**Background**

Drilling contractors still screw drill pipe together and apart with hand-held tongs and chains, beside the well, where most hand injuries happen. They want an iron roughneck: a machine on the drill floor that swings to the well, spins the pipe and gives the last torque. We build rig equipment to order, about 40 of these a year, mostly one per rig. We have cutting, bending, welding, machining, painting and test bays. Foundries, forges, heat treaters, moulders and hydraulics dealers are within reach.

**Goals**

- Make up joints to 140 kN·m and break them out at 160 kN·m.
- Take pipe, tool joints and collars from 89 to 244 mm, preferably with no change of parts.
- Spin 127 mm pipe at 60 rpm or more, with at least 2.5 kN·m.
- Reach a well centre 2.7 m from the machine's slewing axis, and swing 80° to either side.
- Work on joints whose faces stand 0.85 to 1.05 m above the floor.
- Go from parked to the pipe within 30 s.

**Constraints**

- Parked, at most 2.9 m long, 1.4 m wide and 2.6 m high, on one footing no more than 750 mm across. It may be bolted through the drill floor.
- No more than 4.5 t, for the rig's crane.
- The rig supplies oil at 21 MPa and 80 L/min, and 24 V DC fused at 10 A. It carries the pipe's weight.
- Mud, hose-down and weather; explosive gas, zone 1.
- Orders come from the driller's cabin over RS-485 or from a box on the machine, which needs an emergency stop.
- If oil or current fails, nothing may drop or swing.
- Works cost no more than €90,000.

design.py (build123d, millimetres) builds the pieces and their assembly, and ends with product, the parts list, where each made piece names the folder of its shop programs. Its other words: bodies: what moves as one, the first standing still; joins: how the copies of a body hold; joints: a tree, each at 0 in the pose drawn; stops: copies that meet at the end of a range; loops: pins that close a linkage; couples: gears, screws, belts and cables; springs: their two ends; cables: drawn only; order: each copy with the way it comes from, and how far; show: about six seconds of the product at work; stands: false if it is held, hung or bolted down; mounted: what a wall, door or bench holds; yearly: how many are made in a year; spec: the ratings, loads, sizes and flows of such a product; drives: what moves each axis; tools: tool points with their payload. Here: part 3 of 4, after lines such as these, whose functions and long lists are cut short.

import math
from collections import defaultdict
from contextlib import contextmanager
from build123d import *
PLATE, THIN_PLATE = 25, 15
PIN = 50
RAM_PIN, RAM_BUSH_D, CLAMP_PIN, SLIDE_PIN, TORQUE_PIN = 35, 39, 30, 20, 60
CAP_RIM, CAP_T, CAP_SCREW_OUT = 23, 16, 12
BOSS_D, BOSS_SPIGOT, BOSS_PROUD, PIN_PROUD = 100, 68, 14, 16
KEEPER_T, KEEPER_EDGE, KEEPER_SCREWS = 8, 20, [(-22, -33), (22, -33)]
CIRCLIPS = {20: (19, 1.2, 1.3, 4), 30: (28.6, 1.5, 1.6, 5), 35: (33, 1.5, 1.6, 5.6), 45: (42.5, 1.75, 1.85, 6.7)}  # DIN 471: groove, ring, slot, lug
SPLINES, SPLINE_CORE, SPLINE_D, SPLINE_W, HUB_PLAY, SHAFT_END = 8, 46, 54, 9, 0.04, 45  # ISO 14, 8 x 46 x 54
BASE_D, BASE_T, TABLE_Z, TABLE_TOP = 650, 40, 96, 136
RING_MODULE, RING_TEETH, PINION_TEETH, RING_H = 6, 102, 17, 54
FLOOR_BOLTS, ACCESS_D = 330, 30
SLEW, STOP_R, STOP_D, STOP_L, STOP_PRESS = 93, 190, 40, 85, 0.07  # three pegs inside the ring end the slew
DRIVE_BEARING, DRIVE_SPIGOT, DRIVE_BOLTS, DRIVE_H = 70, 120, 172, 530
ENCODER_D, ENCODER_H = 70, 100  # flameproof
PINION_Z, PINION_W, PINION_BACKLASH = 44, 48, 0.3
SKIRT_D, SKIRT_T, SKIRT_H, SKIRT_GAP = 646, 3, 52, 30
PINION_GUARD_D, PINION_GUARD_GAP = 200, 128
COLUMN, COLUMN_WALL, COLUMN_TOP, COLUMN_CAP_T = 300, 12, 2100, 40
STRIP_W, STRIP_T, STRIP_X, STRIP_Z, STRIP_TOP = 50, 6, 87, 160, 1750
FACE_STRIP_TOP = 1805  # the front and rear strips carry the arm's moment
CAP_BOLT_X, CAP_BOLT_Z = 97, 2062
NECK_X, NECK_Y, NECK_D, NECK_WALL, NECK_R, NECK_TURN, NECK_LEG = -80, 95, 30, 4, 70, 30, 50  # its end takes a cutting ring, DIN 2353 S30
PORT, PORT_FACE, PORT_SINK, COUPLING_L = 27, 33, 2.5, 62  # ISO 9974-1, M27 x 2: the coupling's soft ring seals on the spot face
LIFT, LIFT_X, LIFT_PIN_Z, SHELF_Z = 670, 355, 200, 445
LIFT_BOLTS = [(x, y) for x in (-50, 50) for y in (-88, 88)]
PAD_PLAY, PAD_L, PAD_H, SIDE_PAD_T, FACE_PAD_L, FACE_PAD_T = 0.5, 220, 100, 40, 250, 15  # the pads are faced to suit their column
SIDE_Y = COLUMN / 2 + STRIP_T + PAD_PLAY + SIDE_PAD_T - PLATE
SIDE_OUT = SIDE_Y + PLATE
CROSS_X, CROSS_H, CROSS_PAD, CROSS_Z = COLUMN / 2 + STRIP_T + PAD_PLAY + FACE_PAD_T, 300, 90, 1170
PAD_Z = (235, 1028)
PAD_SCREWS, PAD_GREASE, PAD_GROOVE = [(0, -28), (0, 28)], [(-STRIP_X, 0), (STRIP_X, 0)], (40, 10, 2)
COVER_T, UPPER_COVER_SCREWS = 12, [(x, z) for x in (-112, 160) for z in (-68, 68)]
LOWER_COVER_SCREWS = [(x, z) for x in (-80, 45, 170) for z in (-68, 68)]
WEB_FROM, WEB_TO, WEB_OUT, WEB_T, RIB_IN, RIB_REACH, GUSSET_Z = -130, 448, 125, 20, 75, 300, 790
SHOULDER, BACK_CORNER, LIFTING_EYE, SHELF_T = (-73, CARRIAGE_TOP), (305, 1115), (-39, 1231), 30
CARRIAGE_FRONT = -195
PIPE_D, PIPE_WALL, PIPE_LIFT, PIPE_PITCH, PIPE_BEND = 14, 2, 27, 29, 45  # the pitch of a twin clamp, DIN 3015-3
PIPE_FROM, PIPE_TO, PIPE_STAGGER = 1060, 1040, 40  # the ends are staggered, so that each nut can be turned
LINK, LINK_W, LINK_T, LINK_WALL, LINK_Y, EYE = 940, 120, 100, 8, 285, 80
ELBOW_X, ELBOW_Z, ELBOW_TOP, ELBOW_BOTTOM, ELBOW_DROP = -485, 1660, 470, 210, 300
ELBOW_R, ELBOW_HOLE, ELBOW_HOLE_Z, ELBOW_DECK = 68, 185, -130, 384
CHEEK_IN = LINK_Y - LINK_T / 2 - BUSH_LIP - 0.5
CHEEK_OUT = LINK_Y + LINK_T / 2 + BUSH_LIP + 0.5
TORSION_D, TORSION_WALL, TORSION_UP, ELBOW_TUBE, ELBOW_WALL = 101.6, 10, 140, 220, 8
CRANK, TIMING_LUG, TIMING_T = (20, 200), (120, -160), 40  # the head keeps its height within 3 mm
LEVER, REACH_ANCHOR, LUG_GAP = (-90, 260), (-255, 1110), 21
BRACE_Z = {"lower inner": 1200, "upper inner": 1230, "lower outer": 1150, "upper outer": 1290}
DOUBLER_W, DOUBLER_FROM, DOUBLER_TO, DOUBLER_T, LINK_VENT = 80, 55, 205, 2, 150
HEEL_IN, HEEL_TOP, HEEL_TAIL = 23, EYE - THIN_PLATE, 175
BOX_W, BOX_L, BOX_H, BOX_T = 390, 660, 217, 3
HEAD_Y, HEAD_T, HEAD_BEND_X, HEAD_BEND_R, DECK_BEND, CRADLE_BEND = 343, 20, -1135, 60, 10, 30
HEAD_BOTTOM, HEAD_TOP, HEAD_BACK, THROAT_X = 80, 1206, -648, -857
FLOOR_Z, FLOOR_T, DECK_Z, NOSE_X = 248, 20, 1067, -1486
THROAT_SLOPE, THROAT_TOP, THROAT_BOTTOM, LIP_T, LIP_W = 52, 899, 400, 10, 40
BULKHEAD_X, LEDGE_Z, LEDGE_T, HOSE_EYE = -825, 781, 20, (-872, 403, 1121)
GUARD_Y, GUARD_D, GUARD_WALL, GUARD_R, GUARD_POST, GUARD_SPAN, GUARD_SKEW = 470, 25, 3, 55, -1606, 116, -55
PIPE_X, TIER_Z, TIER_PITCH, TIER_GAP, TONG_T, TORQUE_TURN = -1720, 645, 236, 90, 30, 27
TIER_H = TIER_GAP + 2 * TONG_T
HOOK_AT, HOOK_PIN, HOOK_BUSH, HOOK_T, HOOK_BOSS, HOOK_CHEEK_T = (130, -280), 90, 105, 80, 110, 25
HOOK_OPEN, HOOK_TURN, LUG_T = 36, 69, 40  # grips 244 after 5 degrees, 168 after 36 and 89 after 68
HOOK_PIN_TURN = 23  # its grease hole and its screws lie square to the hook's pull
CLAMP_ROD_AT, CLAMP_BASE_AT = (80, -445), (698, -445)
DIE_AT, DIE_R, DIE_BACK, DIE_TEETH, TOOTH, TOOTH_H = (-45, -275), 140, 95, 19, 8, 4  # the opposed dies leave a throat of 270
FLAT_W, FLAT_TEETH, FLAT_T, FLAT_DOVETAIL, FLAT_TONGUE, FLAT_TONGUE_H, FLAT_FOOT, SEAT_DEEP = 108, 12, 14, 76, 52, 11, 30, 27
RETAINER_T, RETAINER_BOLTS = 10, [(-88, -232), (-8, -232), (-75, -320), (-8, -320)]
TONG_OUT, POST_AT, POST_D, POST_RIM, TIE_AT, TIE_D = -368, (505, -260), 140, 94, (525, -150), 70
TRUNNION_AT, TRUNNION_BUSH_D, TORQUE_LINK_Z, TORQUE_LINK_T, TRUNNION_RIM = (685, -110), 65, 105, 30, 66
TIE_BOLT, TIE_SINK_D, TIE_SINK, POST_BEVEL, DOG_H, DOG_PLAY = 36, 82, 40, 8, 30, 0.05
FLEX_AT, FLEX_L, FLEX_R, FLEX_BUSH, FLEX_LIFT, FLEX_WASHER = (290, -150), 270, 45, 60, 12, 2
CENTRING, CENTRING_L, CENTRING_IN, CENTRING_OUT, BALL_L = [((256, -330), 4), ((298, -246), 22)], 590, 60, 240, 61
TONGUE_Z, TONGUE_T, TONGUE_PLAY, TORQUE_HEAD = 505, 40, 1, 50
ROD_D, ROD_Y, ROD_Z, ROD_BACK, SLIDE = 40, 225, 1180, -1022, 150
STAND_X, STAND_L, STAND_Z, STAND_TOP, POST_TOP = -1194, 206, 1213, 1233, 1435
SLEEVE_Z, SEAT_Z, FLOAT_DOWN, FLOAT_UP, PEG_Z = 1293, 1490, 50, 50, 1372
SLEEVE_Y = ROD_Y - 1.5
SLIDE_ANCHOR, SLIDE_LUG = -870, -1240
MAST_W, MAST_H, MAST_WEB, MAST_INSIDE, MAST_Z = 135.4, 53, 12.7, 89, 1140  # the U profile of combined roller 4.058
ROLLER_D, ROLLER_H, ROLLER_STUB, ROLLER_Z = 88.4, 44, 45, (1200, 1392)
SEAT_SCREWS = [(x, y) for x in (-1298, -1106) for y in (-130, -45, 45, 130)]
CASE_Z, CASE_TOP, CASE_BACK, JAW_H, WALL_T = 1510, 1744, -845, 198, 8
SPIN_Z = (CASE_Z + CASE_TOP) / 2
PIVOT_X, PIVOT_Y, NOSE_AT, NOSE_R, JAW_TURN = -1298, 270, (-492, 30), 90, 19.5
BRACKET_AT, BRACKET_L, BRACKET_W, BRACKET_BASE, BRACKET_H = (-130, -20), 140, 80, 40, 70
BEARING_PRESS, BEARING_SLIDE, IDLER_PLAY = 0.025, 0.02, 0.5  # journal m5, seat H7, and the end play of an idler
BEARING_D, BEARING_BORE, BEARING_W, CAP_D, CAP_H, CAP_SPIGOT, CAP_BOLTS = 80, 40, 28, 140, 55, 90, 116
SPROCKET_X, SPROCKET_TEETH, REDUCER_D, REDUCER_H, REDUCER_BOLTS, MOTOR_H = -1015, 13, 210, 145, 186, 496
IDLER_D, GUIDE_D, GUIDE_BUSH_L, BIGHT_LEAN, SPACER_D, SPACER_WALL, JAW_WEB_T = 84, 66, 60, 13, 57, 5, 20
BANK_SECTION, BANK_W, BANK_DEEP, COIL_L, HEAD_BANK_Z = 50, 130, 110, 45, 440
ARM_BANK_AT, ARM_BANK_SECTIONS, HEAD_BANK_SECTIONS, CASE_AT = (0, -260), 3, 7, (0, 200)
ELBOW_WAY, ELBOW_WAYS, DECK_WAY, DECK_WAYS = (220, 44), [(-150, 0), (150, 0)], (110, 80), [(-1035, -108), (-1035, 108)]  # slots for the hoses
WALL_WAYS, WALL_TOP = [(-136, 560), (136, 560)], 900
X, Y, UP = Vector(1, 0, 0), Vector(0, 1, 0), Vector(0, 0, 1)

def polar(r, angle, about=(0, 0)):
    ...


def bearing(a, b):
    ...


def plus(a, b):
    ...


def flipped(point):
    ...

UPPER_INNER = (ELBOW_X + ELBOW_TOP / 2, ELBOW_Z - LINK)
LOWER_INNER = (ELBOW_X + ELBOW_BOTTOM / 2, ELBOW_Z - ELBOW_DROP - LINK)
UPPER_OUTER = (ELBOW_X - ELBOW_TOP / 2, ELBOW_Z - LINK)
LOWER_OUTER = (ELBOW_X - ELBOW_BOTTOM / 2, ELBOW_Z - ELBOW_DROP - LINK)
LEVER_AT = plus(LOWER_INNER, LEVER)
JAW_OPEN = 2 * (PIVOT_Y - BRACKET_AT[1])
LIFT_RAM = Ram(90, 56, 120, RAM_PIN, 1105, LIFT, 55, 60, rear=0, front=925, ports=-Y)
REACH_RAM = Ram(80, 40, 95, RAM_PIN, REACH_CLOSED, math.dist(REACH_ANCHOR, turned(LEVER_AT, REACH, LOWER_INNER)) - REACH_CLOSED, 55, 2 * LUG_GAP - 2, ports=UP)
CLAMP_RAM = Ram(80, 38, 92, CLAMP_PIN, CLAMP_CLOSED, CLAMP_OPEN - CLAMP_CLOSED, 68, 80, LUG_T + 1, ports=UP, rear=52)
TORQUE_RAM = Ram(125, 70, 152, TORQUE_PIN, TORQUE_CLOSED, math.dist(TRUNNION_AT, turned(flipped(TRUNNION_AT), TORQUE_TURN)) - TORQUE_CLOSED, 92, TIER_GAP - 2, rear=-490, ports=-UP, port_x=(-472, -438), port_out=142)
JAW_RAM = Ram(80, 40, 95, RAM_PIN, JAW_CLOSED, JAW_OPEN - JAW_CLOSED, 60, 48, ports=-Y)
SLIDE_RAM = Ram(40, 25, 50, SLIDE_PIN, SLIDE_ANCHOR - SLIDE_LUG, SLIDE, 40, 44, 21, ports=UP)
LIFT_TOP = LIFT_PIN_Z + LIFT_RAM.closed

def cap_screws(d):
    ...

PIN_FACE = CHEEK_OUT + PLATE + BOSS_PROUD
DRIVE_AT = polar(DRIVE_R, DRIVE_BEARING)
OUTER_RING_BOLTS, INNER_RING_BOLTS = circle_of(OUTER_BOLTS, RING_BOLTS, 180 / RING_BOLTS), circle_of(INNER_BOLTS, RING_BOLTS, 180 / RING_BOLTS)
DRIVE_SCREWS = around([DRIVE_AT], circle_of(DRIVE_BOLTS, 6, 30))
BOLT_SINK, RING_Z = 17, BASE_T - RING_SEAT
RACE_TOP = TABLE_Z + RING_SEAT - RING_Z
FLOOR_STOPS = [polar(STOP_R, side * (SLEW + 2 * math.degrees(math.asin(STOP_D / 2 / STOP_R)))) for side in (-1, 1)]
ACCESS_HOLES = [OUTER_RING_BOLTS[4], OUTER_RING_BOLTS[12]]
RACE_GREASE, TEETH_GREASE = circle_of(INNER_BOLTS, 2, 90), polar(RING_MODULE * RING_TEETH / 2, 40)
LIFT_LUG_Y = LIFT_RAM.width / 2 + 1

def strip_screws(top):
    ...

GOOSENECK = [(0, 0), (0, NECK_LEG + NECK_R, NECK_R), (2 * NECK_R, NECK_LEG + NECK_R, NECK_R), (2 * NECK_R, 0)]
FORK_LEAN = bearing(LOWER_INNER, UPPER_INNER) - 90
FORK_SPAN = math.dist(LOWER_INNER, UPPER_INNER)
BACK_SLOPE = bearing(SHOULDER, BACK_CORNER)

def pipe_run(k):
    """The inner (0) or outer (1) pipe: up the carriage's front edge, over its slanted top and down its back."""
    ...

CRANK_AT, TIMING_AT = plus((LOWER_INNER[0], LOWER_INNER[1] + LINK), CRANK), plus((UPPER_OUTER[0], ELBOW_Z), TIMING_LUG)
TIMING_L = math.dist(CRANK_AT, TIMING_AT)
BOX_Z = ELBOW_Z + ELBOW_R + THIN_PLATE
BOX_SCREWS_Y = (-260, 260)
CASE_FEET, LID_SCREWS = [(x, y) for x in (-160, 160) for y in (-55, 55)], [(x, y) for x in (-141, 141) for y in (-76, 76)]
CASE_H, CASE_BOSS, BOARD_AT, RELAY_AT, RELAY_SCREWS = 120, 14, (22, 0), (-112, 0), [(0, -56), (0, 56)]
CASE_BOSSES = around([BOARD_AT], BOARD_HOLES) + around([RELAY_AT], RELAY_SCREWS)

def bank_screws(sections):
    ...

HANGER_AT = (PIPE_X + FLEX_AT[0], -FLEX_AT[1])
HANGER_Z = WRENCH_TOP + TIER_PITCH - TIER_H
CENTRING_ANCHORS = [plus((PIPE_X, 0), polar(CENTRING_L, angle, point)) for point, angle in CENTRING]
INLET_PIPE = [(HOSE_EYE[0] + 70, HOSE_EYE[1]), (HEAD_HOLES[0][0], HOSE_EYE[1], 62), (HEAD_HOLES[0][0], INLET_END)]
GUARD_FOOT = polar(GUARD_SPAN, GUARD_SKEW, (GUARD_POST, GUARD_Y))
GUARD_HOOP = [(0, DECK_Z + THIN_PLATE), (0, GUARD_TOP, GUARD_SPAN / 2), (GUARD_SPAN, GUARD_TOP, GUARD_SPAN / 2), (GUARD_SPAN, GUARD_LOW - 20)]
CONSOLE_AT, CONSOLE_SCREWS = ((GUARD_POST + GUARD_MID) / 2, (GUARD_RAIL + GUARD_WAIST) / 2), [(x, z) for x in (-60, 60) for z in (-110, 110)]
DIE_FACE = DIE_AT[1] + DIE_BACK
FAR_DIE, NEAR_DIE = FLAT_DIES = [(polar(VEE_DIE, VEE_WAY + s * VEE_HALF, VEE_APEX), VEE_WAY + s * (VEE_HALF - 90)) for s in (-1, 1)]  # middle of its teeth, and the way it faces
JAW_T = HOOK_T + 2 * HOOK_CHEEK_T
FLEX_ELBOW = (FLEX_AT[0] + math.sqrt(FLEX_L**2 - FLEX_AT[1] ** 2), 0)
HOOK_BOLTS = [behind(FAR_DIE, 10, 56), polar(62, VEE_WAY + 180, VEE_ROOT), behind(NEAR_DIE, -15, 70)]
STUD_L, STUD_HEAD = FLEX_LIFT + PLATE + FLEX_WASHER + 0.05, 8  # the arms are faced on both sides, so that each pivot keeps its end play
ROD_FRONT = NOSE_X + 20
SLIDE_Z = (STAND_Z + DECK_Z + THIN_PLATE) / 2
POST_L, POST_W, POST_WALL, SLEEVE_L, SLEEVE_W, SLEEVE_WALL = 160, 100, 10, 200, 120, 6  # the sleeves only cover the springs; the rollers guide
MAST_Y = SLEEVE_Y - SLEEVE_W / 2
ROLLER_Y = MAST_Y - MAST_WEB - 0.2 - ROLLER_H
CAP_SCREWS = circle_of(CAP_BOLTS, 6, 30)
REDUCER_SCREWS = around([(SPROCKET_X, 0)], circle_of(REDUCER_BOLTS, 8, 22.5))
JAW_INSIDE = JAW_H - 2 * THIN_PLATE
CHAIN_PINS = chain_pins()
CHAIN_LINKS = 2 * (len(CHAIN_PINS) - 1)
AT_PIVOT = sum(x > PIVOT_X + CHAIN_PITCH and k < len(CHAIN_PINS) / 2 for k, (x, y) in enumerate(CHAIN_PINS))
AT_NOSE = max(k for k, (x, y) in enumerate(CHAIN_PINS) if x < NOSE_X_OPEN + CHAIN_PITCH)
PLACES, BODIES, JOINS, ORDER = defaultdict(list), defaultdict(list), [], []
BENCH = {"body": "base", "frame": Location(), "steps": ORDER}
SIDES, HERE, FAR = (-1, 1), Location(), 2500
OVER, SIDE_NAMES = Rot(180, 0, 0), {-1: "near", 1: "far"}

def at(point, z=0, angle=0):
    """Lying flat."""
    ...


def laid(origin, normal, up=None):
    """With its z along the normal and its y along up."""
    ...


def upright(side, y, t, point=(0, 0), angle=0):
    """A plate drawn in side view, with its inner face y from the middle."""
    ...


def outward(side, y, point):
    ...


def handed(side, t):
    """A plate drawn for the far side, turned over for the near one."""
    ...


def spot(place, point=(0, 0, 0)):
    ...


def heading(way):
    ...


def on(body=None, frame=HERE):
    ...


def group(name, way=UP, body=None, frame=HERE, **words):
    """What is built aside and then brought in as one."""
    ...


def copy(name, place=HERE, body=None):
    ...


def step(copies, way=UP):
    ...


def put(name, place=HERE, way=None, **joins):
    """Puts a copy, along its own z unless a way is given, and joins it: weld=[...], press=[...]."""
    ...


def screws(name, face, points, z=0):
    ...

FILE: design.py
def capped_pin(name, face, d, head=CAP_T):
    put(name, face)
    screws("Cap screw M8x20", face, cap_screws(d), CAP_T - 9)
    put("Grease nipple", face * Pos(0, 0, head))


def keeper_pin(name, face):
    with on(frame=face):
        put(name)
        put("Keeper", way=[(0, -8, 0), (0, 0, FAR)])
        screws("Bolt M8x20", HERE, KEEPER_SCREWS, KEEPER_T)
        put("Grease nipple", Pos(0, 0, PIN_PROUD))


def clip_pin(name, face, d, grip, aside=None):
    out = (face * Pos(UP)).position - face.position
    put(name, face, [out * (grip + 10), aside * FAR] if aside else out)
    put(f"Circlip {d}", face * Pos(0, 0, -grip - 0.35) * OVER, [out * -12, aside * FAR] if aside else -out)


def bushed(name, part, place, t, aside):
    """A flanged bush pressed into each face."""
    for face in (place * Pos(0, 0, t), place * OVER):
        put(name, face, [((face * Pos(UP)).position - face.position) * 45, aside * FAR], press=[part])


def put_ram(name, ram, place, bodies, way, out=0, fork=False):
    """A cylinder with its rod run out so far."""
    parts = [copy(f"{name} barrel", place, bodies[0]), copy(f"{name} rod", place * Pos(out, 0), bodies[1])]
    step(parts + ([copy(f"{name} fork", place * Pos(out, 0), bodies[1])] if fork else []), way)


# ---------------------------------------------------------------- base and column

DRIVE_PLACE = at(DRIVE_AT, TABLE_TOP)
SUNK = 0.18  # how far a countersunk head lies under the face


def build_base():
    flange = put("Floor flange")
    for point in FLOOR_STOPS:
        put("Stop peg", at(point), press=[flange])
    step([copy("Slewing gear", Pos(0, 0, RING_Z)), copy("Slewing race", Pos(0, 0, RING_Z), "column")])
    screws("Cap screw M16x60", HERE, OUTER_RING_BOLTS, RING_Z + RING_H - BOLT_SINK)


def build_column():
    with group("column"):
        table = put("Turntable", Pos(0, 0, TABLE_Z))
        put("Column", Pos(0, 0, TABLE_TOP), weld=[table])
        put("Gear skirt", at((0, 0), TABLE_Z - SKIRT_H, DRIVE_BEARING + SKIRT_GAP / 2), -UP, weld=[table])
        put("Pinion guard", at(DRIVE_AT, TABLE_Z - SKIRT_H, DRIVE_BEARING + 180 + PINION_GUARD_GAP / 2), -UP, weld=[table])
        for side in SIDES:
            put("Lift lug", upright(side, LIFT_LUG_Y, PLATE, (LIFT_X, LIFT_PIN_Z)), UP, weld=[table])
        put("Stop peg", at((STOP_R, 0), TABLE_TOP) * OVER, press=[table])
        for point in ACCESS_HOLES:
            put("Access plug", at(point, TABLE_TOP), press=[table])
        screws("Grease nipple", HERE, [*RACE_GREASE, TEETH_GREASE], TABLE_TOP)
        for name, turn, top in (("Wear strip", 0, STRIP_TOP), ("Face strip", 90, FACE_STRIP_TOP)):
            for face in [Rot(0, 0, turn) * outward(side, COLUMN / 2, (x, STRIP_Z)) for side in SIDES for x in (-STRIP_X, STRIP_X)]:
                put(name, face)
                screws("Countersunk screw M6x16", face, [(0, z - STRIP_Z) for z in strip_screws(top)], STRIP_T - SUNK)
    screws("Cap screw M16x50", HERE, INNER_RING_BOLTS, TABLE_TOP - BOLT_SINK)


def build_slew_drive():
    with group("slew drive", frame=DRIVE_PLACE):
        turn, seat = Rot(0, 0, DRIVE_BEARING + 180), PINION_Z - TABLE_TOP
        step([copy("Slew drive"), shaft := copy("Slew shaft", turn, "pinion")])
        with on("pinion", turn):
            put("Slew pinion", Pos(0, 0, seat), -UP)
            put(f"Circlip {SHAFT_END}", Pos(0, 0, seat - 0.15) * OVER, snap=[shaft])
    screws("Cap screw M12x40", HERE, DRIVE_SCREWS, TABLE_TOP + 20)


def neck_place(side):
    return Pos(NECK_X, side * NECK_Y, COLUMN_TOP + COLUMN_CAP_T) * Rot(0, 0, side * (90 - NECK_TURN)) * Rot(90, 0, 0)


def build_column_cap():
    with group("column cap"):
        cap = put("Column cap", Pos(0, 0, COLUMN_TOP))
        for side in SIDES:
            put("Cap tab", upright(side, COLUMN / 2 - COLUMN_WALL - 20.3, 20, (0, CAP_BOLT_Z)), -UP, weld=[cap])
            neck = put("Gooseneck", neck_place(side), UP, weld=[cap])
            put("Hose end", laid(spot(neck_place(side), GOOSENECK[-1]), -UP), crimp=[neck])
            put("Stud coupling", laid((COLUMN / 2 - PORT_SINK, side * NECK_Y, COLUMN_TOP + COLUMN_CAP_T / 2), X))
    for side in SIDES:
        screws("Bolt M16x35", outward(side, COLUMN / 2, (0, CAP_BOLT_Z)), [(-CAP_BOLT_X, 0), (CAP_BOLT_X, 0)])


# ---------------------------------------------------------------- carriage

FORK = Pos(LOWER_INNER[0], 0, LOWER_INNER[1]) * Rot(0, -FORK_LEAN, 0)
LIFT_PLACE = Location(Plane((LIFT_X, 0, LIFT_TOP), x_dir=-UP, z_dir=Y))
REACH_PLACE = upright(-1, 0, 0, REACH_ANCHOR, bearing(REACH_ANCHOR, LEVER_AT))
PIPE_Y = SIDE_Y + PLATE / 2
RAM_GRIP = 2 * (LUG_GAP + PLATE)


def weld_fork(side, plate):
    with on(frame=FORK):
        web = put("Fork web", Location(Plane((WEB_OUT, 0, 0), x_dir=UP, z_dir=-X)) * handed(side, WEB_T), Y * side, weld=[plate])
    for pin in (LOWER_INNER, UPPER_INNER):
        put("Inner boss", outward(side, SIDE_OUT, pin), weld=[plate])
    fork = put("Fork plate", upright(side, CHEEK_OUT, PLATE), Y * side, weld=[web])
    for pin in (LOWER_INNER, UPPER_INNER):
        put("Outer boss", outward(side, CHEEK_OUT + PLATE, pin), weld=[fork])
    for along in (RIB_IN, FORK_SPAN - RIB_IN - THIN_PLATE):
        put("Fork rib", FORK * Pos(0, 0, along) * handed(side, THIN_PLATE), Y * side, weld=[plate, fork])
    put("Fork gusset", Pos(0, 0, GUSSET_Z) * handed(side, THIN_PLATE), Y * side, weld=[plate, fork])
    put("Lifting eye", outward(side, SIDE_OUT, LIFTING_EYE) * Rot(0, 0, -side * 60) * Rot(90, 0, 0), Y * side, weld=[plate])


def build_carriage():
    crosses = [laid((end * CROSS_X, 0, z), X * end, up) for end in SIDES for z, up in ((PAD_Z[0], UP), (CROSS_Z - CROSS_PAD, -UP))]
    with group("carriage"):
        far = put("Carriage side", upright(1, SIDE_Y, PLATE))
        plates = [put("Cross plate", place, -Y, weld=[far]) for place in crosses]
        near = put("Carriage side", upright(-1, SIDE_Y, PLATE), weld=plates)
        shelf = put("Lift shelf", Pos(LIFT_X, 0, SHELF_Z), X, weld=[near, far, plates[2]])
        for side, plate in zip(SIDES, (near, far)):
            put("Shelf gusset", upright(side, 112, THIN_PLATE, (CROSS_X + PLATE, SHELF_Z)), -UP, weld=[shelf, plates[2]])
            put("Reach lug", upright(side, LUG_GAP, PLATE, REACH_ANCHOR), -X, weld=[plates[1]])
            weld_fork(side, plate)
        clamps = [put("Pipe clamp", upright(-1, PIPE_Y, 0, polar(run, BACK_SLOPE, SHOULDER), BACK_SLOPE), UP, weld=[near]) for run in (110, 350)]
        clamps.append(put("Pipe clamp", upright(-1, PIPE_Y, 0, (CARRIAGE_FRONT, PIPE_FROM + 80), 90), -X, weld=[near]))
        for k, name in enumerate(("Lift pipe", "Outer lift pipe")):
            with group("lift line", -Y):
                pipe = put(name, upright(-1, PIPE_Y, 0))
                for x, z in (pipe_run(k)[0], pipe_run(k)[-1]):
                    put("Small hose end", laid((x, -PIPE_Y, z), -UP, X), crimp=[pipe])
            JOINS.extend([pipe, clamp, "clamp"] for clamp in clamps)
        for place in crosses:
            put("Face pad", place * Pos(0, 0, -FACE_PAD_T), UP if place.position.Z > SHELF_Z else -UP)
            screws("Bolt M12x40", place, PAD_SCREWS, PLATE)
            screws("Grease nipple", place, PAD_GREASE, PLATE)
    for side in SIDES:
        for z, cover, points in zip(PAD_Z, ("Lower pad cover", "Upper pad cover"), (LOWER_COVER_SCREWS, UPPER_COVER_SCREWS)):
            put("Side pad", outward(side, SIDE_OUT - SIDE_PAD_T, (0, z)))
            put(cover, upright(side, SIDE_OUT, COVER_T, (0, z)), Y * side)
            screws("Bolt M12x30", outward(side, SIDE_OUT + COVER_T, (0, z)), [(-side * x, y) for x, y in points])


def build_lift():
    put_ram("Lift", LIFT_RAM, LIFT_PLACE, ("carriage", "column"), X)
    screws("Bolt M16x55", Pos(LIFT_X, 0, SHELF_Z + SHELF_T), LIFT_BOLTS)
    with on("column"):
        clip_pin("Lift pin", outward(-1, LIFT_LUG_Y + PLATE, (LIFT_X, LIFT_PIN_Z)), RAM_PIN, 2 * (LIFT_LUG_Y + PLATE))


# ---------------------------------------------------------------- arm

LINKS = {"lower inner": LOWER_INNER, "upper inner": UPPER_INNER, "lower outer": LOWER_OUTER, "upper outer": UPPER_OUTER}
LINK_TOPS = {name: (x, z + LINK) for name, (x, z) in LINKS.items()}
LINK_IN = LINK_Y - LINK_T / 2
DECK_PLACE = Pos(ELBOW_X, 0, BOX_Z)


def lug_pair(name, side, gap, point, way, root):
    return [put(name, upright(side, y, PLATE, point), way, weld=[root]) for y in (LINK_Y - gap - PLATE, LINK_Y + gap)]


def build_link(name, way):
    """Two box links, braced into one frame."""
    foot, top = LINKS[name], LINK_TOPS[name]
    with group(name + " link", way, name):
        if name == "upper inner":
            ties = [put("Link batten", laid((foot[0] - LINK_W / 2 + 2 * LINK_WALL, 0, BRACE_Z[name]), X))]
        else:
            ties = [put("Link brace", upright(-1, -LINK_IN, 0, (foot[0], BRACE_Z[name])))]
        for side in SIDES:
            tube = put("Link tube", Pos(foot[0], side * LINK_Y, foot[1] + EYE), Y * side, weld=ties)
            if name == "lower inner" and side < 0:
                ties.append(put("Torsion tube", upright(-1, -LINK_IN, 0, plus(foot, (0, TORSION_UP))), Y, weld=[tube]))
                for lever in SIDES:
                    put("Reach lever", upright(lever, LUG_GAP, PLATE, foot), Y, weld=ties[1:])
            if name == "lower outer":
                heel = put("Heel plate", Pos(foot[0], side * LINK_Y, foot[1] + HEEL_TOP), -UP, weld=[tube])
                lug_pair("Heel cheek", side, HEEL_IN, foot, -UP, heel)
            for point, angle, end in ((foot, 0, -UP), (top, 180, UP))[name == "lower outer":]:
                place = upright(side, LINK_IN, LINK_T, point, angle)
                eye = put("Link eye", place, end, weld=[tube])
                bushed("Link bush", eye, place, LINK_T, end)
            for point, angle in ((foot, 0), (top, 180)):
                put("Link doubler", upright(side, LINK_IN + LINK_T, DOUBLER_T, point, angle), Y * side, weld=[tube])
            if name == "lower inner":
                lug_pair("Timing crank", side, LUG_GAP, top, UP, eye)
            if name == "upper outer":
                lug_pair("Timing lug", side, LUG_GAP, TIMING_AT, X, tube)


def build_elbow():
    centre = (ELBOW_X, ELBOW_Z)
    with group("elbow"):
        deck = put("Elbow deck", DECK_PLACE * Pos(0, 0, -THIN_PLATE))
        inner = [put("Elbow plate", upright(side, CHEEK_IN - PLATE, PLATE, centre), -UP, weld=[deck]) for side in SIDES]
        put("Elbow tube", upright(-1, PLATE - CHEEK_IN, 0, plus(centre, (0, ELBOW_HOLE_Z))), -UP, weld=inner)
        for side in SIDES:
            put("Elbow plate", upright(side, CHEEK_OUT, PLATE, centre), -UP, weld=[deck])
        for point in ELBOW_WAYS:
            put("Elbow grommet", DECK_PLACE * at(point), press=[deck])


def pin_at_elbow(name):
    for side in SIDES:
        capped_pin("Elbow pin", outward(side, CHEEK_OUT + PLATE, LINK_TOPS[name]), PIN)


def build_arm():
    put_ram("Reach", REACH_RAM, REACH_PLACE, ("reach barrel", "reach rod"), -X)
    clip_pin("Arm ram pin", outward(-1, RAM_GRIP / 2, REACH_ANCHOR), RAM_PIN, RAM_GRIP, -X)
    with group("arm", -X, "elbow"):
        build_link("lower inner", UP)
        for side in SIDES:
            place = upright(side, LINK_Y - TIMING_T / 2, TIMING_T, CRANK_AT, bearing(CRANK_AT, TIMING_AT))
            with group("timing link", -X, f"timing link {SIDE_NAMES[side]}", place):
                link = put("Timing link")
                for x in (0, TIMING_L):
                    put("Timing bush", Pos(x, 0, 0), press=[link])
            with on("lower inner"):
                clip_pin("Arm ram pin", outward(side, LINK_Y + RAM_GRIP / 2, CRANK_AT), RAM_PIN, RAM_GRIP)
        build_link("upper outer", -X)
        for side in SIDES:
            with on("upper outer"):
                clip_pin("Arm ram pin", outward(side, LINK_Y + RAM_GRIP / 2, TIMING_AT), RAM_PIN, RAM_GRIP)
        build_elbow()
        pin_at_elbow("lower inner")
        pin_at_elbow("upper outer")
        for name, way in (("upper inner", X), ("lower outer", -UP)):
            build_link(name, way)
            pin_at_elbow(name)
    for side in SIDES:
        for pin in (LOWER_INNER, UPPER_INNER):
            keeper_pin("Link pin", outward(side, PIN_FACE, pin))
    with on("lower inner"):
        clip_pin("Arm ram pin", outward(-1, RAM_GRIP / 2, LEVER_AT), RAM_PIN, RAM_GRIP)


def build_top_box():
    with on("elbow", DECK_PLACE):
        put("Arm valve bank", at(ARM_BANK_AT))
        screws("Cap screw M10x25", at(ARM_BANK_AT), bank_screws(ARM_BANK_SECTIONS), 12)
        with on(frame=at(CASE_AT)):
            put("Board case")
            screws("Cap screw M6x16", HERE, CASE_FEET, 6)
            put("Driver board", at(BOARD_AT, CASE_BOSS))
            put("Safety relay", at(RELAY_AT, CASE_BOSS))
            screws("Cap screw M3x8", HERE, CASE_BOSSES, CASE_BOSS + 1.6)
            put("Board lid", Pos(0, 0, CASE_H))
            screws("Cap screw M6x20", HERE, LID_SCREWS, CASE_H + 8)
        with group("top box", frame=laid((0, BOX_L / 2, 1 - THIN_PLATE), -Y)):
            hood = put("Box hood")
            for z, way in ((0, -UP), (BOX_L - BOX_T, UP)):
                put("Box end", Pos(0, 0, z), way, weld=[hood])
        for end in SIDES:
            screws("Cap screw M6x16", laid((end * BOX_W / 2, 0, -THIN_PLATE / 2), X * end), [(y, 0) for y in BOX_SCREWS_Y])


# ---------------------------------------------------------------- head frame

HEAD_BANK = laid((BULKHEAD_X + THIN_PLATE, 0, HEAD_BANK_Z), X)
CONSOLE = outward(1, GUARD_Y + 2, CONSOLE_AT)

def weld_head_side(side, deck, floor, wall):
    rib = put("Head rib", upright(side, SIDE_Y, PLATE), Y * side, weld=[deck, floor, wall])
    put("Inner boss", outward(side, SIDE_OUT, UPPER_OUTER), weld=[rib])
    bulkhead = put("Bulkhead", laid((BULKHEAD_X, 0, 0), X) * (HERE if side > 0 else Pos(0, 0, PLATE) * Rot(0, 180, 0)), Y * side, weld=[rib, floor])
    if side < 0:
        put("Centring lug", at(CENTRING_ANCHORS[0], FLOOR_Z), -Y, weld=[floor])
    ledge = put("Ledge", Pos(0, 0, LEDGE_Z) * handed(side, LEDGE_T), Y * side, weld=[rib])
    place = upright(side, LINK_Y - 20, 40, LOWER_OUTER)
    bushed("Short bush", put("Heel lug", place, X, weld=[bulkhead]), place, 40, X)
    plate = put(f"Head side {SIDE_NAMES[side]}", upright(side, HEAD_Y, HEAD_T), Y * side, weld=[deck, floor, bulkhead, ledge])
    put("Outer boss", outward(side, HEAD_Y + HEAD_T, UPPER_OUTER), weld=[plate])
    for z, turn in ((THROAT_TOP, HERE), (THROAT_BOTTOM, handed(-1, LIP_W))):
        put("Throat lip", upright(side, HEAD_Y, LIP_W, (THROAT_X, z)) * turn, Y * side, weld=[plate])
    x, y, z = HOSE_EYE
    bracket = put("Hose bracket", Pos(x, side * (HEAD_Y + HEAD_T), z + 45) * handed(side, 12), Y * side, weld=[plate])
    with group("inlet", Y * side):
        pipe = put("Inlet pipe", Pos(0, 0, z) * handed(side, 0))
        put("Hose eye", laid((x - 6, side * y, z), X), weld=[bracket, pipe])
    for (x, y), way in ((INLET_PIPE[0], X), (INLET_PIPE[-1], -Y * side)):
        put("Hose end", laid((x, side * y, z), way), [way * 25, UP * FAR], crimp=[pipe])
    put("Rod lug", laid((ROD_BACK, side * ROD_Y, ROD_Z), X), UP, weld=[deck])
    return plate


def weld_guard(plate):
    foot = put("Guard foot", Pos(0, 0, DECK_Z), Y, weld=[plate])
    hoop = put("Guard hoop", at(GUARD_FOOT, 0, bearing(GUARD_FOOT, (GUARD_POST, GUARD_Y))) * Rot(90, 0, 0), UP, weld=[foot])
    loop = put("Guard loop", upright(1, GUARD_Y, 0), -X, weld=[hoop])
    rail = put("Guard rail", upright(1, GUARD_Y, 0), -X, weld=[hoop, loop])
    put("Splash panel", upright(1, GUARD_Y - 1.5, 3), Y, weld=[loop])
    put("Console plate", upright(1, GUARD_Y - 2, 4), Y, weld=[rail])
    put("Tube plug", at((GUARD_POST, GUARD_Y), GUARD_HOOP[-1][1]) * OVER, press=[hoop])
    step([copy("Console", CONSOLE), copy("Stop button", CONSOLE * Pos(0, 90, 100))], Y)
    screws("Cap screw M8x12", outward(-1, 2 - GUARD_Y, CONSOLE_AT), CONSOLE_SCREWS)


def build_head():
    with group("head frame", -X, "head"):
        floor = put("Cradle floor", Pos(0, 0, FLOOR_Z - FLOOR_T))
        put("Cradle nose", laid((NOSE_X, 0, 0), X), -X, weld=[floor])
        wall = put("Back wall", laid((BULKHEAD_X, 0, 0), X), weld=[floor])
        put("Centring lug", at(CENTRING_ANCHORS[1], FLOOR_Z), weld=[floor])
        put("Centring lug", at(flipped(CENTRING_ANCHORS[1]), LEDGE_Z), -X, weld=[wall])
        put("Stop tongue", Pos(PIPE_X, 0, TONGUE_Z), -X, weld=[wall])
        deck = put("Head deck", Pos(0, 0, DECK_Z))
        put("Deck nose", laid((NOSE_X, 0, 0), X), -X, weld=[deck])
        put("Hanger pad", at(HANGER_AT, HANGER_Z), -X, weld=[deck])
        put("Slide lug", upright(-1, -10, 0, (SLIDE_ANCHOR, SLIDE_Z)), UP, weld=[deck])
        weld_head_side(-1, deck, floor, wall)
        weld_guard(weld_head_side(1, deck, floor, wall))
        for point in DECK_WAYS:
            put("Deck grommet", at(point, DECK_Z + THIN_PLATE), press=[deck])
        for point in WALL_WAYS:
            put("Elbow grommet", laid((BULKHEAD_X, *point), -X), press=[wall])
        put("Head valve bank", HEAD_BANK)
        screws("Cap screw M10x25", HEAD_BANK, bank_screws(HEAD_BANK_SECTIONS), 12)
    for side in SIDES:
        with on("head"):
            keeper_pin("Link pin", outward(side, PIN_FACE, UPPER_OUTER))
        with on("lower outer"):
            keeper_pin("Heel pin", outward(side, LINK_Y + HEEL_IN + PLATE, LOWER_OUTER))


# ---------------------------------------------------------------- wrench

TIERS = {"lower": Pos(PIPE_X, 0, TIER_Z - TIER_PITCH), "middle": Pos(PIPE_X, 0, TIER_Z) * OVER, "upper": Pos(PIPE_X, 0, TIER_Z + TIER_PITCH)}
TIER_BODY = {"lower": "outer tiers", "middle": "middle tier", "upper": "outer tiers"}
HOOK_PLACE = at(HOOK_AT, 0, -HOOK_OPEN) * Pos(-HOOK_AT[0], -HOOK_AT[1])
CLAMP_PLACE = at(CLAMP_BASE_AT, 0, 180)
TORQUE_PLACE = Pos(PIPE_X, 0, TIER_Z) * at(TRUNNION_AT, 0, 90)
FLEX_GAP = TIER_PITCH - TIER_H
# each linkage: the face it stands on, the side of its lower pivot, and the bodies below and above it
LINKAGES = [(FLOOR_Z + k * TIER_PITCH, (1, -1)[k % 2], below, above) for k, (below, above) in
            enumerate((("head", "outer tiers"), ("outer tiers", "middle tier"), ("middle tier", "outer tiers"), ("outer tiers", "head")))]


def retained(name, bolt, points, half, end):
    put(name, Pos(0, 0, half if end > 0 else -half - RETAINER_T), UP * end)
    screws(bolt, Pos(0, 0, end * (half + RETAINER_T)) * (HERE if end > 0 else OVER), [(x, end * y) for x, y in points])


def build_jaw_head(tier):
    name = "Middle plate" if tier == "middle" else "Head plate"
    end = -1 if tier == "upper" else 1  # toward the middle tier
    outer = put(name, Pos(0, 0, -end * (TIER_H - TONG_T) / 2 - TONG_T / 2))
    inside = [put("Die block", Pos(0, 0, -TIER_GAP / 2), UP * end, weld=[outer])]
    if tier == "middle":
        inside.append(put("Tier spacer", at(POST_AT, -TIER_GAP / 2), weld=[outer]))
    else:
        inside.append(put("Tie post", at(POST_AT, -end * TIER_H / 2) * (HERE if end > 0 else OVER), weld=[outer]))
    put("Tailpiece", Pos(0, 0, -LUG_T / 2), UP * end, weld=inside[1:])
    put(name, Pos(0, 0, end * (TIER_H - TONG_T) / 2 - TONG_T / 2), UP * end, weld=inside)
    if tier != "middle":
        place = Pos(0, 0, end * (TIER_PITCH - TORQUE_LINK_Z - TORQUE_LINK_T / 2) - TORQUE_LINK_T / 2)
        link = put("Torque link", place, UP * end, weld=inside[1:])
        put("Trunnion bush", place * at(TRUNNION_AT), UP * end, press=[link])
    retained("Die retainer", "Bolt M16x35", RETAINER_BOLTS, TIER_H / 2, -1)
    put("Curved die", Pos(DIE_AT[0], DIE_FACE, -TIER_H / 2))
    retained("Die retainer", "Bolt M16x35", RETAINER_BOLTS, TIER_H / 2, 1)


def build_hook(tier):
    with on(TIER_BODY[tier], TIERS[tier]):
        half_shut = {"at": list((TIERS[tier] * at(HOOK_AT)).position), "axis": heading(UP), "angle": 28}  # so it passes the tie post
        with group("hook", [(25, 110, 0), Y * FAR], f"{tier} hook", HOOK_PLACE, turn=half_shut):
            hook = put("Hook", Pos(0, 0, -HOOK_T / 2))
            put("Hook tail", Pos(0, 0, -LUG_T / 2), -Y, weld=[hook])
            for z, way in ((-JAW_T / 2, -UP), (HOOK_T / 2, UP)):
                put("Hook cheek", Pos(0, 0, z), way, weld=[hook])
            bushed("Hook bush", hook, at(HOOK_AT, -HOOK_T / 2), HOOK_T, -Y)
            retained("Hook retainer", "Bolt M12x30", HOOK_BOLTS, JAW_T / 2, -1)
            for middle, way in FLAT_DIES:
                put("Flat die", at(middle, -JAW_T / 2, way - 90) * Pos(0, -FLAT_T))
            retained("Hook retainer", "Bolt M12x30", HOOK_BOLTS, JAW_T / 2, 1)
        capped_pin("Hook pin", at(HOOK_AT, 0, HOOK_PIN_TURN) * (OVER if tier == "middle" else HERE) * Pos(0, 0, TIER_H / 2), HOOK_PIN)
        put_ram("Clamp", CLAMP_RAM, CLAMP_PLACE, (f"{tier} clamp barrel", f"{tier} clamp rod"), -Y, CLAMP_RAM.stroke, fork=True)
        for point, body in ((CLAMP_BASE_AT, f"{tier} clamp barrel"), (CLAMP_ROD_AT, f"{tier} clamp rod")):
            with on(body):
                clip_pin("Clamp pin", at(point, CLAMP_RAM.width / 2), CLAMP_PIN, CLAMP_RAM.width)


def centring_place(tier, k):
    """A centring cylinder under the lower tier or over the middle one, from its anchor on the head."""
    point, angle = CENTRING[k]
    return TIERS[tier] * at(polar(CENTRING_L, angle, point), -(TIER_H + BALL_L) / 2, angle + 180)


def build_centring(tier):
    for k in range(len(CENTRING)):
        place, name = centring_place(tier, k), f"{tier} centring {k + 1}"
        eye = place * Pos(CENTRING_L, 0) * OVER
        step([copy("Centring barrel", place, f"{name} barrel"), copy("Centring rod", place * Pos(CENTRING_IN, 0), f"{name} rod"),
              copy("Ball sleeve", place, "head"), copy("Ball sleeve", eye, TIER_BODY[tier])], spot(eye, UP) - eye.position)
        with on(TIER_BODY[tier]):
            put("Bolt M16x80", eye * Pos(0, 0, BALL_L / 2))


def flex_pivots(k):
    side = LINKAGES[k][1]
    return [(PIPE_X + x, y) for x, y in ((FLEX_AT[0], -side * FLEX_AT[1]), FLEX_ELBOW, (FLEX_AT[0], side * FLEX_AT[1]))]


def flex_sleeve(face, body):
    with on(body):
        put("Thrust washer", face * Pos(0, 0, FLEX_LIFT + PLATE))
        put("Flex sleeve", face)
        put("Cap screw M16x50", face * Pos(0, 0, STUD_L + STUD_HEAD - BOLT_SINK))


def build_linkage(k, way):
    """Two arms that let a tier shift and turn, keep it level, and bend to follow the thread."""
    (low, knee, high), z = flex_pivots(k), LINKAGES[k][0]
    with group("linkage", way, f"crank {k + 1}"):
        crank = put("Flex crank", at(low, z + FLEX_LIFT, bearing(low, knee)))
        put("Flex bush", at(low, z + FLEX_LIFT) * OVER, press=[crank])
        with group("flex arm", UP, f"flex arm {k + 1}"):
            arm = put("Flex arm", at(knee, z + 2 * FLEX_LIFT + PLATE, bearing(knee, high)))
            put("Flex bush", at(knee, z + 2 * FLEX_LIFT + PLATE) * OVER, press=[arm])
            put("Flex bush", at(high, z + FLEX_GAP - FLEX_LIFT), press=[arm])
        flex_sleeve(at(knee, z + FLEX_LIFT + PLATE), f"crank {k + 1}")
        if "head" in LINKAGES[k]:
            with on("head"):
                face = at(low, z) if k == 0 else at(high, z + FLEX_GAP) * OVER
                put("Thrust washer", face * Pos(0, 0, FLEX_LIFT + PLATE))
                put("Flex stud", face)


def pin_linkage(k, top):
    z, _, below, above = LINKAGES[k]
    flex_sleeve(at(flex_pivots(k)[2], z + FLEX_GAP) * OVER if top else at(flex_pivots(k)[0], z), above if top else below)


def build_wrench():
    with group("wrench", -X, "outer tiers"):
        for k, tier in enumerate(TIERS):
            with group(tier + " tier", UP, TIER_BODY[tier]):
                with on(frame=TIERS[tier]):
                    build_jaw_head(tier)
                if tier == "middle":
                    put_ram("Torque", TORQUE_RAM, TORQUE_PLACE, ("torque barrel", "torque rod"), -Y)
                    capped_pin("Torque pin", TIERS[tier] * at(TRUNNION_AT, TIER_H / 2), TORQUE_PIN, TORQUE_HEAD)
                if k:
                    build_linkage(k, -UP)
                    pin_linkage(k, top=True)
            if k:
                pin_linkage(k, top=False)
            build_hook(tier)
            if tier == "middle":
                put("Tie spacer", TIERS["lower"] * at(TIE_AT, TIER_PITCH - TORQUE_LINK_Z))
                build_centring(tier)
        with on(frame=Pos(PIPE_X, 0, TIER_Z)):
            for point, half, size in ((POST_AT, TIER_PITCH + TIER_H / 2 - TIE_SINK, "M36x580"), (TIE_AT, TORQUE_LINK_Z + TORQUE_LINK_T, "M20x300")):
                put(f"Tie bolt {size}", at(point, half))
                put(f"Nut {size[:3]}", at(point, -half) * OVER)
        for k, way in ((3, UP), (0, -UP)):
            build_linkage(k, way)
            pin_linkage(k, top=k == 0)
        build_centring("lower")
    with on("head"):
        put("Bolt M16x50", at(HANGER_AT, FLOOR_Z - FLOOR_T) * OVER)
        put("Bolt M16x70", at(HANGER_AT, DECK_Z + THIN_PLATE))
        for tier, lift, out in (("lower", 155, -Y), ("middle", -85, Y)):
            for k in range(len(CENTRING)):
                put("Bolt M16x80", centring_place(tier, k) * Pos(0, 0, BALL_L / 2), [UP * lift, -X * 50, out * FAR])


# ---------------------------------------------------------------- spinner

JAWS = {"near": Pos(PIVOT_X, -PIVOT_Y, SPIN_Z), "far": Pos(PIVOT_X, PIVOT_Y, SPIN_Z) * OVER}
JAW_RAM_X, JAW_RAM_Z = PIVOT_X + BRACKET_AT[0], JAW_H / 2 + BRACKET_BASE + BRACKET_H / 2
JAW_RAMS = {"upper": Pos(JAW_RAM_X, -JAW_OPEN / 2, SPIN_Z + JAW_RAM_Z) * Rot(0, 0, 90), "lower": Pos(JAW_RAM_X, -JAW_OPEN / 2, SPIN_Z - JAW_RAM_Z) * Rot(0, 0, 90)}
SLIDE_PLACE = upright(-1, 0, 0, (SLIDE_ANCHOR, SLIDE_Z), 180)
MOTOR_PLACE = Pos(SPROCKET_X, 0, CASE_TOP)
ROLLERS = {side: {f"{name} {level} roller": outward(side, ROLLER_Y, (STAND_X, z)) for level, z in zip(("lower", "upper"), ROLLER_Z)} for side, name in SIDE_NAMES.items()}


def post_place(side, z):
    return at((STAND_X, side * SLEEVE_Y), z, 90 + 90 * side)


def build_stand():
    with group("stand", UP, "stand"):
        plate = put("Stand plate", Pos(STAND_X, 0, STAND_Z))
        put("Slide lug", upright(-1, -10, 0, (SLIDE_LUG, SLIDE_Z), 180), -UP, weld=[plate])
        for side in SIDES:
            tube = put("Guide tube", laid((STAND_X - STAND_L / 2, side * ROD_Y, ROD_Z), X), -UP, weld=[plate])
            for end in SIDES:
                put("Guide bush", laid((STAND_X + end * (STAND_L / 2 - 41), side * ROD_Y, ROD_Z), X * end), press=[tube])
            with on("head"):
                put("Guide rod", laid((ROD_FRONT, side * ROD_Y, ROD_Z), X))
            put("Spring seat", post_place(side, STAND_TOP), weld=[plate])
            put("Spring post", post_place(side, STAND_TOP), weld=[plate])
            with group("roller cheek"):
                cheek = put("Roller cheek", upright(side, ROLLER_Y - PLATE, PLATE, (STAND_X, 0)))
                for name, place in ROLLERS[side].items():
                    step([hub := copy("Roller hub", place), copy("Roller ring", place, name)], Y * side)
                    JOINS.append([hub, cheek, "weld"])
            JOINS.append([cheek, plate, "weld"])
        put_ram("Slide", SLIDE_RAM, SLIDE_PLACE, ("slide barrel", "slide rod"), -UP)
        clip_pin("Slide pin", outward(-1, SLIDE_RAM.width / 2, (SLIDE_LUG, SLIDE_Z)), SLIDE_PIN, SLIDE_RAM.width, -UP)
    with on("head"):
        clip_pin("Slide pin", outward(-1, SLIDE_RAM.width / 2, (SLIDE_ANCHOR, SLIDE_Z)), SLIDE_PIN, SLIDE_RAM.width, UP)
        for x, way in ((NOSE_X, -X), (ROD_BACK + 20, X)):
            for side in SIDES:
                put("Bolt M16x45", laid((x, side * ROD_Y, ROD_Z), way), [way * 50, UP * FAR])
    with on("spinner"):
        for side in SIDES:
            put("Float spring", post_place(side, STAND_TOP))


def press_bearing(face, shaft_body, shaft):
    """The inner ring is pressed onto its journal; the cap then slides over the outer one."""
    step([copy("Bearing outer ring", face), inner := copy("Bearing inner ring", face, shaft_body)], spot(face, UP) - face.position)
    JOINS.append([inner, shaft, "press"])


def bearing_cap(face):
    put("Bearing cap", face)
    screws("Cap screw M10x70", face, CAP_SCREWS, CAP_H)


def build_jaw(name, way):
    with group("spinner arm", way, f"{name} arm", JAWS[name]):
        piece = f"{name.capitalize()} jaw plate"
        plates = [put(piece, Pos(0, 0, -JAW_H / 2))]
        wall = put("Jaw wall", Pos(0, 0, -JAW_INSIDE / 2), weld=plates)
        web = put("Jaw web", laid((BRACKET_AT[0], BRACKET_AT[1] + BRACKET_W / 2, 0), -Y), UP, weld=plates)
        plates.append(put(piece, Pos(0, 0, JAW_INSIDE / 2), weld=[wall, web]))
        with group("guide roller", X):
            roller = put("Guide roller", Pos(0, 0, 0.2 - JAW_INSIDE / 2))
            for turn in (HERE, OVER):
                put("Roller bush", turn * Pos(0, 0, JAW_INSIDE / 2 - 1.5 - GUIDE_BUSH_L), press=[roller])
        with group("idler", frame=at(NOSE_AT, -IDLER_PLAY / 2 * heading(UP)[2])):
            with on(f"{name} idler"):
                idler = put("Idler")
            for turn in (HERE, OVER):
                press_bearing(turn * Pos(0, 0, (JAW_H - IDLER_PLAY) / 2), f"{name} idler", idler)
        for end, plate in zip(SIDES, plates):
            face = Pos(0, 0, end * JAW_H / 2) * (HERE if end > 0 else Rot(0, 180, 0))
            put("Short bush", face, press=[plate])
            base = put("Bracket base", at(BRACKET_AT) * face, weld=[plate])
            put("Bracket loop", at(BRACKET_AT) * face * laid((0, BRACKET_W / 2, BRACKET_BASE + BRACKET_H / 2), -Y), UP * end, weld=[base])
            bearing_cap(at(NOSE_AT) * face)
    capped_pin("Spinner pin", Pos(PIVOT_X, JAWS[name].position.Y, CASE_TOP), PIN)


def build_spinner():
    with group("spinner", UP, "spinner"):
        bottom = put("Case bottom", Pos(0, 0, CASE_Z))
        walls = [put("Case wall", Pos(0, 0, CASE_Z + THIN_PLATE) * handed(side, CASE_TOP - CASE_Z - 2 * THIN_PLATE), UP, weld=[bottom]) for side in SIDES]
        top = put("Case top", Pos(0, 0, CASE_TOP - THIN_PLATE), weld=walls)
        put("Case back", laid((CASE_BACK, 0, 0), X), weld=[bottom, top])
        with on("sprocket"):
            put("Sprocket", Pos(SPROCKET_X, 0, SPIN_Z), -X)
        step([copy("Spinner drive", MOTOR_PLACE), shaft := copy("Spinner shaft", MOTOR_PLACE, "sprocket")])
        screws("Cap screw M12x160", HERE, REDUCER_SCREWS, CASE_TOP + REDUCER_H)
        with on("sprocket"):
            put("Sprocket spacer", Pos(SPROCKET_X, 0, CASE_Z), -UP)
        press_bearing(Pos(SPROCKET_X, 0, CASE_Z) * OVER, "sprocket", shaft)
        bearing_cap(Pos(SPROCKET_X, 0, CASE_Z) * OVER)
        build_jaw("near", -X)
        for level, place in JAW_RAMS.items():
            put_ram("Jaw", JAW_RAM, place, (f"{level} jaw barrel", f"{level} jaw rod"), Y, JAW_RAM.stroke)
        build_jaw("far", Y)
        runs = [copy("Chain rear run", Pos(0, 0, SPIN_Z))]
        for side, name in SIDE_NAMES.items():
            runs += [copy(run, Pos(0, 0, SPIN_Z) * handed(side, 0), f"{name} {body}") for run, body in (("Chain arm run", "arm"), (f"Chain {name} bight", "bight"))]
        BENCH["steps"].extend({"put": [run], "in_place": "threaded"} for run in runs)
        for name, frame in JAWS.items():
            with on(f"{name} arm", frame * at(BRACKET_AT)):
                for end in SIDES:
                    put("Bracket pin", Pos(0, 0, end * JAW_H / 2) * (HERE if end > 0 else OVER))
                    put("Bolt M10x35", laid((0, -BRACKET_W / 2, end * (JAW_H + BRACKET_BASE) / 2), -Y))
        with group("spinner seat", -UP):
            seat = put("Spinner seat", Pos(0, 0, SEAT_Z))
            sleeves = [put("Post sleeve", post_place(side, SLEEVE_Z), -UP, weld=[seat]) for side in SIDES]
            put("Stand web", laid((STAND_X - 84, 0, 0), X), -UP, weld=[seat, *sleeves])
            for side, sleeve in zip(SIDES, sleeves):
                put("Spring seat", post_place(side, SEAT_Z) * OVER, weld=[seat])
                put("Mast profile", at((STAND_X, side * MAST_Y), MAST_Z, -90 * side), -UP, weld=[seat, sleeve])
        screws("Bolt M12x35", Pos(0, 0, SEAT_Z) * OVER, SEAT_SCREWS)
    with on("stand"):
        for side in SIDES:
            put("Cap screw M10x12", outward(side, SLEEVE_Y + POST_W / 2, (STAND_X, PEG_Z)))


build_base()
with on("column"):
    build_column()
with on("carriage"):
    build_carriage()
with on("column"):
    build_column_cap()
    build_slew_drive()
with on("carriage"):
    build_lift()
    build_arm()
build_top_box()
build_head()
build_wrench()
build_stand()
build_spinner()


# ---------------------------------------------------------------- materials and bought parts

STEEL, ALLOY, CASE_STEEL, C45, BRONZE = "structural steel S355", "alloy steel 42CrMo4", "case-hardening steel 16MnCr5", "steel C45", "phosphor bronze"
YELLOW, DARK, GREY = "#f2bc0c paint", "#3a3634 paint", "#8a8688 paint"
MADE = {
    (STEEL, YELLOW): """Turntable, Column, Lift lug, Cap tab, Gooseneck, Carriage side, Cross plate, Lift shelf, Shelf gusset, Reach lug, Fork web, Fork plate, Fork rib, Fork gusset, Inner boss,
        Outer boss, Lifting eye, Lower pad cover, Upper pad cover, Keeper, Link brace, Link batten, Link tube, Link doubler, Link eye, Torsion tube, Reach lever, Timing crank, Timing link, Timing lug, Heel plate, Heel cheek,
        Elbow deck, Elbow plate, Elbow tube, Box hood, Box end, Cradle floor, Cradle nose, Back wall, Head deck, Deck nose, Hanger pad, Slide lug, Head rib, Bulkhead, Ledge, Centring lug, Stop tongue, Heel lug, Head side near,
        Head side far, Throat lip, Hose bracket, Hose eye, Rod lug, Guard foot, Guard hoop, Guard loop, Guard rail, Die retainer, Hook retainer, Tie spacer, Stand plate, Guide tube,
        Spring seat, Spring post, Roller cheek, Case bottom, Case wall, Case top, Case back, Near jaw plate, Far jaw plate, Jaw wall, Bracket base, Bracket loop, Bearing cap, Jaw web, Spinner seat, Post sleeve, Stand web""",
    (STEEL, DARK): "Floor flange, Gear skirt, Pinion guard, Console plate",
    (STEEL, GREY): "Column cap, Splash panel",
    (STEEL, "zinc steel"): "Lift pipe, Outer lift pipe, Inlet pipe, Sprocket spacer",
    # bought quenched and tempered to 34 HRC; its weldments are preheated, and stress relieved at 560 C
    (ALLOY, YELLOW): """Head plate, Middle plate, Die block, Tier spacer, Tailpiece, Tie post, Torque link, Hook, Hook cheek, Hook tail, Flex crank, Flex arm, Elbow pin, Link pin, Heel pin, Hook pin, Torque pin,
        Clamp pin, Bracket pin""",
    (ALLOY, "blackened steel"): "Slew pinion, Lift pin, Arm ram pin, Slide pin, Spinner pin, Flex sleeve, Flex stud, Idler, Guide roller",
    (CASE_STEEL, "blackened steel"): "Curved die, Flat die, Hook bush",
    (C45, "blackened steel"): "Wear strip, Face strip, Stop peg",
    (C45, "chrome"): "Guide rod",
    (BRONZE, "bronze"): "Face pad, Side pad, Flex bush",
    ("spring steel", "blackened steel"): "Float spring",
    ("FR4", "green plastic"): "Driver board",
}
PIECES = {name: {"folder": name.lower().replace(" ", "_"), "material": material, "finish": finish}
          for (material, finish), names in MADE.items() for name in map(str.strip, names.split(","))}


def tapped(d, pitch, points, z, depth, way=UP, plane=Plane.XY):
    return [{"male": False, "d": d, "pitch": pitch, "from": list(start := plane.from_local_coords((x, y, z))), "to": list(start - way * depth)} for x, y in points]


def bought(name, unit, kg, finish="steel", material="steel", **words):
    PIECES[name] = {"bought": unit, "grams": round(1000 * kg), "finish": finish, "material": material, **words}


# All screws are grade 10.9, and are put in with thread locker.
for name in PLACES:
    kind, size = name.rsplit(" ", 1) if " " in name else (name, "")
    if standard := {"Cap screw": "ISO4762", "Bolt": "ISO4017", "Countersunk screw": "ISO10642"}.get(kind):
        PIECES[name] = {"bought": f"{standard} {size}", "finish": YELLOW if kind == "Bolt" or size in ("M8x20", "M10x70", "M12x160") else "zinc steel"}
for d, (groove, t, slot, _) in CIRCLIPS.items():
    PIECES[f"Circlip {d}"] = {"bought": f"shaft circlip DIN 471 {d} x {t:g}, groove {groove:g} x {slot:g}", "material": "spring steel", "finish": "blackened steel", "flexible": True}
PIECES["Tie bolt M20x300"], PIECES["Nut M20"] = {"bought": "ISO4017 M20x300", "finish": YELLOW}, {"bought": "ISO4032 M20", "finish": YELLOW}
bought("Tie bolt M36x580", "hexagon bolt ISO 4014 M36 x 580, 10.9", 5.1, YELLOW, threads=[{"male": True, "d": 36, "pitch": 4, "from": [0, 0, -483], "to": [0, 0, -580]}])
bought("Nut M36", "hexagon nut ISO 4032 M36, 10", 0.39, YELLOW, threads=tapped(36, 4, [(0, 0)], 31, 31))
bought("Grease nipple", "grease nipple M10x1, DIN 71412 A, straight", 0.006, "zinc steel", threads=[{"male": True, "d": 10, "pitch": 1, "from": [0, 0, 0], "to": [0, 0, -5.5]}])
bought("Link bush", "flanged bronze bush 50 x 55 x 40", 0.17, "bronze", BRONZE)
bought("Short bush", "flanged bronze bush 50 x 55 x 15", 0.08, "bronze", BRONZE)
bought("Timing bush", "wrapped composite bush 35 x 39 x 40", 0.07, "bronze")
bought("Trunnion bush", "filament-wound composite bush 60 x 65 x 30, 140 MPa, runs dry", 0.03, "black plastic", "phenolic laminate")
bought("Thrust washer", "steel-backed PTFE thrust washer 50.2 x 78 x 2", 0.04, "bronze")
bought("Guide bush", "wrapped composite bush 40 x 44 x 40", 0.08, "bronze")
bought("Roller bush", f"wrapped composite bush 50 x 55 x {GUIDE_BUSH_L}", 0.18, "bronze")
BEARING = "sealed spherical roller bearing BS2-2208-2RS/C3, 40 x 80 x 28"
bought("Bearing outer ring", BEARING, 0.24)
bought("Bearing inner ring", BEARING, 0.33)
COMBINED_ROLLER = "sealed combined roller 4.058, 88.4 x 57, with a stub of 45 for welding"
bought("Roller hub", COMBINED_ROLLER, 0.9)
bought("Roller ring", COMBINED_ROLLER, 0.7)
bought("Mast profile", f"U mast profile {MAST_W} x {MAST_H} for combined roller 4.058, S450, {SEAT_Z - MAST_Z} long", 10, "blackened steel")
SLEWING_RING = f"sealed four-point slewing ring, external gear module {RING_MODULE}, {RING_TEETH} teeth"
bought("Slewing gear", SLEWING_RING, 32, "blackened steel")
bought("Slewing race", SLEWING_RING, 27, "blackened steel", threads=tapped(16, 2, INNER_RING_BOLTS, RACE_TOP, 36))
SLEW_DRIVE = (f"hydraulic slew drive: orbital motor 50 cc, planetary reducer 20:1, spring brake, crossover valves 10 MPa and flameproof absolute encoder {ENCODER_D} x {ENCODER_H}, "
              "splined shaft ISO 14 8 x 46 x 54")
bought("Slew drive", SLEW_DRIVE, 39, YELLOW)
bought("Slew shaft", SLEW_DRIVE, 4)
SPINNER_DRIVE = "hydraulic gear motor: orbital motor 200 cc, planetary reducer 5.5:1, splined shaft ISO 14 8 x 46 x 54"
bought("Spinner drive", SPINNER_DRIVE, 62, YELLOW)
bought("Spinner shaft", SPINNER_DRIVE, 6)
bought("Sprocket", f"triplex sprocket ISO 606 24B-3, {SPROCKET_TEETH} teeth, hardened, splined bore ISO 14 8 x 46 x 54", 12, "blackened steel")
# These links suit pipe of 127 to 168; the chain is set to 70 links for 89, 72 for 114, 76 for 203 and 78 for 244.
for name, links in (("rear run", 2 * AT_PIVOT - 1), ("arm run", AT_NOSE + 1 - AT_PIVOT), *[(f"{side} bight", len(CHAIN_PINS) - AT_NOSE - 1) for side in JAWS]):
    bought(f"Chain {name}", f"triplex roller chain ISO 606 24B-3, {CHAIN_LINKS} links, with a connecting link", 0.8 * links, "blackened steel")
for name, ram, barrel_kg, rod_kg in (("Lift", LIFT_RAM, 46, 22), ("Reach", REACH_RAM, 10, 5), ("Clamp", CLAMP_RAM, 10, 5), ("Torque", TORQUE_RAM, 66, 26), ("Jaw", JAW_RAM, 14, 6), ("Slide", SLIDE_RAM, 3, 1.5)):
    unit = f"hydraulic cylinder {ram.bore}/{ram.rod_d} x {ram.stroke:.0f}, 21 MPa, with scraper" + (" and counterbalance valve" if name in ("Lift", "Reach") else "")
    bought(f"{name} barrel", unit, barrel_kg, YELLOW)
    bought(f"{name} rod", unit, rod_kg, "chrome")
CENTRING_UNIT = f"gas-charged self-centring cylinder with ball eyes, 8 kN either way, {CENTRING_L} at rest, {CENTRING_IN} in and {CENTRING_OUT} out, with scraper"
for name, kg, finish in (("Centring barrel", 3, DARK), ("Centring rod", 1.4, "chrome"), ("Ball sleeve", 0.25, "zinc steel")):
    bought(name, CENTRING_UNIT, kg, finish)
bought("Clamp fork", PIECES["Clamp rod"]["bought"], 1.8, YELLOW)
PIECES["Lift barrel"]["threads"] = tapped(16, 2, LIFT_BOLTS, LIFT_TOP - SHELF_Z + 30, 30, X, Plane.YZ)
bought("Access plug", f"ribbed plug for a hole of {ACCESS_D}", 0.008, "black plastic", "LDPE")
bought("Tube plug", f"ribbed end plug for tube {GUARD_D} x {GUARD_WALL}", 0.004, "black plastic", "LDPE")
for name, (length, width), kg in (("Elbow", ELBOW_WAY, 0.04), ("Deck", DECK_WAY, 0.025)):
    bought(f"{name} grommet", f"oblong grommet for a slot {length} x {width}", kg, "black rubber", "rubber NBR")
bought("Stud coupling", "straight stud coupling DIN 2353 20 S, M27 x 2 with a soft seal ISO 9974-2", 0.3, "zinc steel", threads=[{"male": True, "d": PORT, "pitch": 2, "from": [0, 0, 0], "to": [0, 0, -16]}])
bought("Hose end", f"swaged hose end with nut and cutting ring, DIN 2353 {NECK_D} S", 0.9, "zinc steel")
bought("Small hose end", f"swaged hose end with nut and cutting ring, DIN 2353 {PIPE_D} S", 0.15, "zinc steel")
bought("Pipe clamp", f"twin pipe clamp DIN 3015-3, {PIPE_D} mm, with weld plate", 0.2, "zinc steel")
